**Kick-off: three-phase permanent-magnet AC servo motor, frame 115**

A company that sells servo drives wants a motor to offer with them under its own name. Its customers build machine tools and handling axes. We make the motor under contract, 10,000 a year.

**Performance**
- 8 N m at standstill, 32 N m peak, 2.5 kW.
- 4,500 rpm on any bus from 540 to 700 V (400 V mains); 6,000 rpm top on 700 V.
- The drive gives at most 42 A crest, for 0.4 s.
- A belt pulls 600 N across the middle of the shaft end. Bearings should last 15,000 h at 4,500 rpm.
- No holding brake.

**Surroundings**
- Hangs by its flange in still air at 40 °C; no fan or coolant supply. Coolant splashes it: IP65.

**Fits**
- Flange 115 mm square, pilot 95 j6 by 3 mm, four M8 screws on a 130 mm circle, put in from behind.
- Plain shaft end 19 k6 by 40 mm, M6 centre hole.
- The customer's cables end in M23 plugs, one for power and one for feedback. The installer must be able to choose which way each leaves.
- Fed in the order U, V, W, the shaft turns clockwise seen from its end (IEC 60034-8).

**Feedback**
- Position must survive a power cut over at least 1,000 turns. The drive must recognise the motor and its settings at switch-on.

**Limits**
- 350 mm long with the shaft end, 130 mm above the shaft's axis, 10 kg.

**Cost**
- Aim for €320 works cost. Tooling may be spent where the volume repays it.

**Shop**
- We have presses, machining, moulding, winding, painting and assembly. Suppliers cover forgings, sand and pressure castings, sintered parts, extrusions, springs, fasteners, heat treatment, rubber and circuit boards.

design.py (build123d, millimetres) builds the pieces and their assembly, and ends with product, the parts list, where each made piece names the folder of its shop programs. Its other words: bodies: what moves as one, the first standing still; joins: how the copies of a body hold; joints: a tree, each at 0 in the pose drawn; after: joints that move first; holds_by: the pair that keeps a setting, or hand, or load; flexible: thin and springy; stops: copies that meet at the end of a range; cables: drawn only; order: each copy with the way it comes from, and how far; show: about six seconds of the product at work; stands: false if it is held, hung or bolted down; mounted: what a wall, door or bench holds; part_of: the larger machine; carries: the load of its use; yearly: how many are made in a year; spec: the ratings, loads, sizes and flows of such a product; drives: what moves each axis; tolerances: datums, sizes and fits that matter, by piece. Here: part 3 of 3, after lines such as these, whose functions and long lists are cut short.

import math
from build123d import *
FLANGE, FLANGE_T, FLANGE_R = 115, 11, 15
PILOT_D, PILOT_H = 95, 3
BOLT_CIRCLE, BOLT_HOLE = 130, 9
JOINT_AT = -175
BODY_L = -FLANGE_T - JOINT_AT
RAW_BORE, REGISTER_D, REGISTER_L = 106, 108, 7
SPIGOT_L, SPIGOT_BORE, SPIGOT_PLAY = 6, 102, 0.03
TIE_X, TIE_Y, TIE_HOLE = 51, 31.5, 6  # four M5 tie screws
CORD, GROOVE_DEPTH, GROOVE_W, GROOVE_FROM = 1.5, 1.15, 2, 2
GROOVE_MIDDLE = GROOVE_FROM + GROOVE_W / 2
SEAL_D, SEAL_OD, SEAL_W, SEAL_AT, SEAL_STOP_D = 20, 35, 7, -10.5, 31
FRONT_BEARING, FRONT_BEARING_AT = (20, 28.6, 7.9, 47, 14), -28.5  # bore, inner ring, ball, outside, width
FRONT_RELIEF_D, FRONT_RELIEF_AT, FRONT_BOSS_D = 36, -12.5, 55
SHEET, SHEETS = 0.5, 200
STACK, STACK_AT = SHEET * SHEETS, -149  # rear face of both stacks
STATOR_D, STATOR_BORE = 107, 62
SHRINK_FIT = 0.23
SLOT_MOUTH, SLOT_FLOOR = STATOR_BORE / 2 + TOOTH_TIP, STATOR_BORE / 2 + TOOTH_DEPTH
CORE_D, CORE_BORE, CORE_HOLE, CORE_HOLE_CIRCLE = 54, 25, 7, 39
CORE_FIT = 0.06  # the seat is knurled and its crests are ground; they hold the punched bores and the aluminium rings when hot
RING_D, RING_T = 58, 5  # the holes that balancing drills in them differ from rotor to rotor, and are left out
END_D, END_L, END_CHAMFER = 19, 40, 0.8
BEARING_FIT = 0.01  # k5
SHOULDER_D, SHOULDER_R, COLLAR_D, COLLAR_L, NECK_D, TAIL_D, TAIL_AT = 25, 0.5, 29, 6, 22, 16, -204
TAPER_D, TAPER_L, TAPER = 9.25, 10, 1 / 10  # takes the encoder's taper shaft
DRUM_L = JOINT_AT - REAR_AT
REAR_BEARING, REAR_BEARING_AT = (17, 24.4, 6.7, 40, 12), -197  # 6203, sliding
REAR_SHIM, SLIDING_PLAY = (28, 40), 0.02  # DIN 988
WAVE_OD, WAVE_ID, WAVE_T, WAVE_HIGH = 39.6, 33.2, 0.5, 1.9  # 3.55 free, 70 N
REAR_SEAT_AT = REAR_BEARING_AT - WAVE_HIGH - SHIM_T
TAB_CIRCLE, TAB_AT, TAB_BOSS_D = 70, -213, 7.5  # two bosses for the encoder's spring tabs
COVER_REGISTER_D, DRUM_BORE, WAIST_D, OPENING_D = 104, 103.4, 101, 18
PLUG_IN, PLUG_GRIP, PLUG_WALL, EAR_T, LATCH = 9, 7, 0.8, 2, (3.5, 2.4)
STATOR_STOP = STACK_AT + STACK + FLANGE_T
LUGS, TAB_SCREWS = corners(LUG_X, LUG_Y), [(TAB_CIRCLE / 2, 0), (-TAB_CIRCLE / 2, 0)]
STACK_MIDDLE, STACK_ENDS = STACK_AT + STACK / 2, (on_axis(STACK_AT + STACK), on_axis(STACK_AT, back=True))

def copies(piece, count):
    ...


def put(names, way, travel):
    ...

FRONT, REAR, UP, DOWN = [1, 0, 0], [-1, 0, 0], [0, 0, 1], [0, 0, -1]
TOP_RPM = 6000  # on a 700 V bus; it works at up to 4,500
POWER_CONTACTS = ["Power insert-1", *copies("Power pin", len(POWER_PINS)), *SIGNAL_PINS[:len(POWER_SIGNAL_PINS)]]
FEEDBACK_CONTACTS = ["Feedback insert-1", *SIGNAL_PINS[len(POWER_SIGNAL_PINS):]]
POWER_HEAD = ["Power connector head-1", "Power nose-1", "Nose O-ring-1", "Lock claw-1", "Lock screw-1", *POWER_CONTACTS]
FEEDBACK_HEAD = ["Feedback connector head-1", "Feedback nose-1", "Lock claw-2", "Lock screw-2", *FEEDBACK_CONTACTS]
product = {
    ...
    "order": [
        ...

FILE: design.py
        {"group": "rear end", "steps": [{"put": ["Rear housing-1"]}, put("Rear shim-1", FRONT, 30), put("Wave spring-1", FRONT, 30), put("Housing O-ring-2", FRONT, 10)]},
        put("@rear end", REAR, 40),  # the power socket, on the winding's leads, is passed out through the front window
        put(copies("Tie washer", 4), REAR, 100),
        *[put([f"Tie screw-{k}" for k in side], REAR, 260) for side in ((1, 4), (2, 3))],  # run in side by side, then tightened crosswise to 3 N m only: the warm housing stretches them further
        put("Shaft seal-1", FRONT, 55),
        put(["Encoder body-1", "Encoder shaft-1", "Encoder coupling-1"], REAR, 70),
        put("Encoder screw with thread lock-1", REAR, 80),
        put(copies("Coupling screw with thread lock", 2), REAR, 65),
        {"group": "board", "steps": [{"put": ["Memory board-1"]}, put(copies("Board socket", 2), REAR, 10)]},
        put("@board", REAR, 20),
        put(copies("Board screw with thread lock", 4), REAR, 25),
        {"put": ["Harness plug-2"], "path": [[0, 0, -6], [-20, 0, 0]]},
        put("Power socket-1", UP, 15),
        put("Socket screw-1", UP, 20),
        put("Earth terminal-1", UP, 10),
        put("Earth lock washer-1", UP, 10),
        put("Earth screw-1", UP, 20),
        put("Plate gasket-1", UP, 15),
        # On the bench, the pins are crimped to their leads and latched in the insert; the leads go in through the nose
        # and down through head and foot, and only then into the power plug.
        {"group": "plate", "steps": [
            {"put": ["Connector plate-1"]},
            put(copies("Foot O-ring", 2), UP, 10),
            put(copies("Connector foot", 2), UP, 10),
            put(copies("Connector screw with thread lock", 8), UP, 30),
            put(copies("Lead sleeve", 2), UP, 25),
            put(copies("Swivel O-ring", 2), UP, 12),
            {"group": "power head", "steps": [{"put": POWER_HEAD[:2]}, put("Nose O-ring-1", REAR, 6), put(POWER_CONTACTS, REAR, 25)]},
            put("@power head", UP, 20),
            put("Lock claw-1", FRONT, 10),
            put("Lock screw-1", UP, 40)]},
        {"put": ["Power plug-1"], "path": [[-PLUG_IN - 1, 0, 0], [0, 0, 15]]},
        put("@plate", UP, 15),
        put(copies("Plate screw with thread lock", 4), UP, 25),
        # The feedback head comes last, as its nose covers a screw; the harness's plug goes endwise down through foot and window.
        {"group": "feedback head", "steps": [{"put": FEEDBACK_HEAD[:2]}, put(FEEDBACK_CONTACTS, REAR, 25)]},
        put("@feedback head", UP, 20),
        put("Lock claw-2", FRONT, 10),
        put("Lock screw-2", UP, 40),
        {"put": ["Harness plug-1"], "path": [[0, 0, 6], [-20, 0, 0]]},
        {"group": "cover", "steps": [{"put": ["Rear cover-1"]}, put("Cover O-ring-1", FRONT, 10)]},
        put("@cover", REAR, 15),
        put(copies("Cover screw with thread lock", 4), REAR, 15),
        put("Rating plate-1", [0, 1, 0], 10),
    ],
    "show": [{"move": {"shaft": 720}, "seconds": 1.8}, {"move": {"shaft": 180}, "seconds": 1.2}, {"move": {"power swivel": 180}, "seconds": 1},
             {"move": {"feedback swivel": -90}, "seconds": 0.7}, {"move": {"feedback swivel": 0, "shaft": 540}, "seconds": 0.7}, {"move": {"power swivel": 0, "shaft": 1080}, "seconds": 1}],
    # From the front bearing, the lengths place the encoder within 0.31, to which heat adds 0.17; they give the wave spring
    # a room of 1.7 to 2.4, in which it presses with 50 to 80 N. Both spigots have 0.01 to 0.08 of play in the housing's registers as bored.
    "tolerances": {
        "Front flange": {"general": "ISO 2768-mK", "datums": [[PILOT_D / 2 + 5, 0, 0], [PILOT_D / 2, 0, PILOT_H / 2]], "features": [
            {"at": [PILOT_D / 2, 0, PILOT_H / 2], "size": [-0.009, 0.013], "ra": 1.6},  # j6
            {"at": [FRONT_BEARING[3] / 2, 0, FRONT_BEARING_AT + FRONT_BEARING[4] / 2], "size": "H7", "position": 0.03, "ra": 0.8},
            {"at": [(REGISTER_D - SPIGOT_PLAY) / 2, 0, -FLANGE_T - 1], "size": "js7", "position": 0.03},
            {"at": [REGISTER_D / 2 - GROOVE_DEPTH, 0, -FLANGE_T - GROOVE_MIDDLE], "size": "js9"},
            {"at": [SEAL_OD / 2, 0, SEAL_AT + SEAL_W / 2], "size": "H8", "position": 0.05},
            {"at": [REGISTER_D / 2 + 2, 0, -FLANGE_T], "place": 0.03},
            {"at": [FRONT_BOSS_D / 2 - 2, 0, FRONT_BEARING_AT], "place": 0.03}]},
        "Stator housing": {"general": "ISO 2768-mK", "datums": [[TIE_X, TIE_Y - TIE_HOLE, 0], [REGISTER_D / 2, 0, 1 - REGISTER_L]], "features": [
            {"at": [REGISTER_D / 2, 0, 1 - REGISTER_L], "size": "H7"},
            {"at": [REGISTER_D / 2, 0, REGISTER_L - BODY_L - 1], "size": "H7", "position": 0.04},
            {"at": [0, STATOR_D / 2, STATOR_STOP - STACK / 2], "size": "JS7", "position": 0.03},
            {"at": [0, (STATOR_D + RAW_BORE) / 4, STATOR_STOP], "place": 0.1},
            {"at": [TIE_X, TIE_Y - TIE_HOLE, -BODY_L], "place": 0.05}]},
        "Rear housing": {"general": "ISO 2768-mK", "datums": [[TIE_X, TIE_Y - TIE_HOLE, 0], [(REGISTER_D - SPIGOT_PLAY) / 2, 0, 1]], "features": [
            {"at": [(REGISTER_D - SPIGOT_PLAY) / 2, 0, 1], "size": "js7"},
            {"at": [REGISTER_D / 2 - GROOVE_DEPTH, 0, GROOVE_MIDDLE], "size": "js9"},
            {"at": [(REAR_BEARING[3] + SLIDING_PLAY) / 2, 0, REAR_BEARING_AT - JOINT_AT + REAR_BEARING[4] / 2], "size": "JS7", "position": 0.02, "ra": 0.8},
            {"at": [COVER_REGISTER_D / 2, 0, REGISTER_L - DRUM_L - 2], "size": "H8", "ra": 1.6},
            {"at": [WAVE_ID / 2, 0, REAR_SEAT_AT - JOINT_AT], "place": 0.05},
            *[{"at": [x, y + 2.5, TAB_AT - JOINT_AT], "place": 0.05} for x, y in TAB_SCREWS]]},
        "Rear cover": {"general": "ISO 2768-mK", "datums": [[COVER_REGISTER_D / 2 + 1, 0, 0], [(COVER_REGISTER_D - SPIGOT_PLAY) / 2, 0, 1]], "features": [
            {"at": [(COVER_REGISTER_D - SPIGOT_PLAY) / 2, 0, 1], "size": "js8"},
            {"at": [COVER_REGISTER_D / 2 - GROOVE_DEPTH, 0, GROOVE_MIDDLE], "size": "js9", "ra": 1.6}]},
        "Shaft": {"general": "ISO 2768-mK", "datums": [[SHOULDER_D / 2 - 1, 0, FRONT_BEARING_AT], [(FRONT_BEARING[0] + BEARING_FIT) / 2, 0, FRONT_BEARING_AT + 5]], "features": [
            {"at": [(END_D + BEARING_FIT) / 2, 0, END_L / 2], "size": [-0.008, 0.005], "position": 0.02, "ra": 0.8},  # k6
            {"at": [SEAL_D / 2, 0, SEAL_AT + SEAL_W / 2], "size": "h8", "ra": 0.4},
            {"at": [(FRONT_BEARING[0] + BEARING_FIT) / 2, 0, FRONT_BEARING_AT + 5], "size": [-0.008, 0.001], "ra": 0.4},  # k5
            {"at": [(REAR_BEARING[0] + BEARING_FIT) / 2, 0, REAR_BEARING_AT + 5], "size": [-0.009, 0], "position": 0.015, "ra": 0.4},  # k5 within a micron
            {"at": [(CORE_BORE + CORE_FIT) / 2, 0, STACK_MIDDLE], "size": "js6", "position": 0.02},
            {"at": [(TAPER_D - TAPER * TAPER_L / 2) / 2, 0, TAIL_AT + TAPER_L / 2], "size": [-0.01, 0.01], "position": 0.02, "ra": 0.4},  # a taper gauge stands within 0.1 of the end face
            {"at": [NECK_D / 2 - 1, 0, REAR_BEARING_AT + REAR_BEARING[4]], "place": 0.05},
            {"at": [TAIL_D / 2 - 1.5, 0, TAIL_AT], "place": 0.05}]},
        "Balance ring": {"general": "ISO 2768-mK", "datums": [[CORE_HOLE_CIRCLE / 2, 0, RING_T], [CORE_BORE / 2, 0, RING_T / 2]], "features": [
            {"at": [CORE_BORE / 2, 0, RING_T / 2], "size": "JS7"}]},
        "Rotor lamination": {"general": "ISO 2768-mK", "datums": [[CORE_D / 2 - 1, 0, 0], [CORE_BORE / 2, 0, SHEET / 2]], "features": [
            {"at": [CORE_BORE / 2, 0, SHEET / 2], "size": [-0.04, 0.025]}]},
        "Stator lamination": {"general": "ISO 2768-mK", "datums": [[0, SLOT_FLOOR + 3, 0], [0, (STATOR_D + SHRINK_FIT) / 2, SHEET / 2]], "features": [
            {"at": [0, (STATOR_D + SHRINK_FIT) / 2, SHEET / 2], "size": [-0.055, 0.055]}]},
    },
    "carries": [{"on": ["Shaft-1"], "newtons": 600}],
    "spec": {"grams": 9000, "size": [None, FLANGE, None], "volts": 400, "watts": 2500, "ip": 65, "rpm": TOP_RPM,
             "mates": [["Front flange-1", f"PCD {BOLT_CIRCLE}"], ["Shaft-1", "M6"]],
             "loads": [{"joint": "shaft", "newton_metres": 32}]},
}
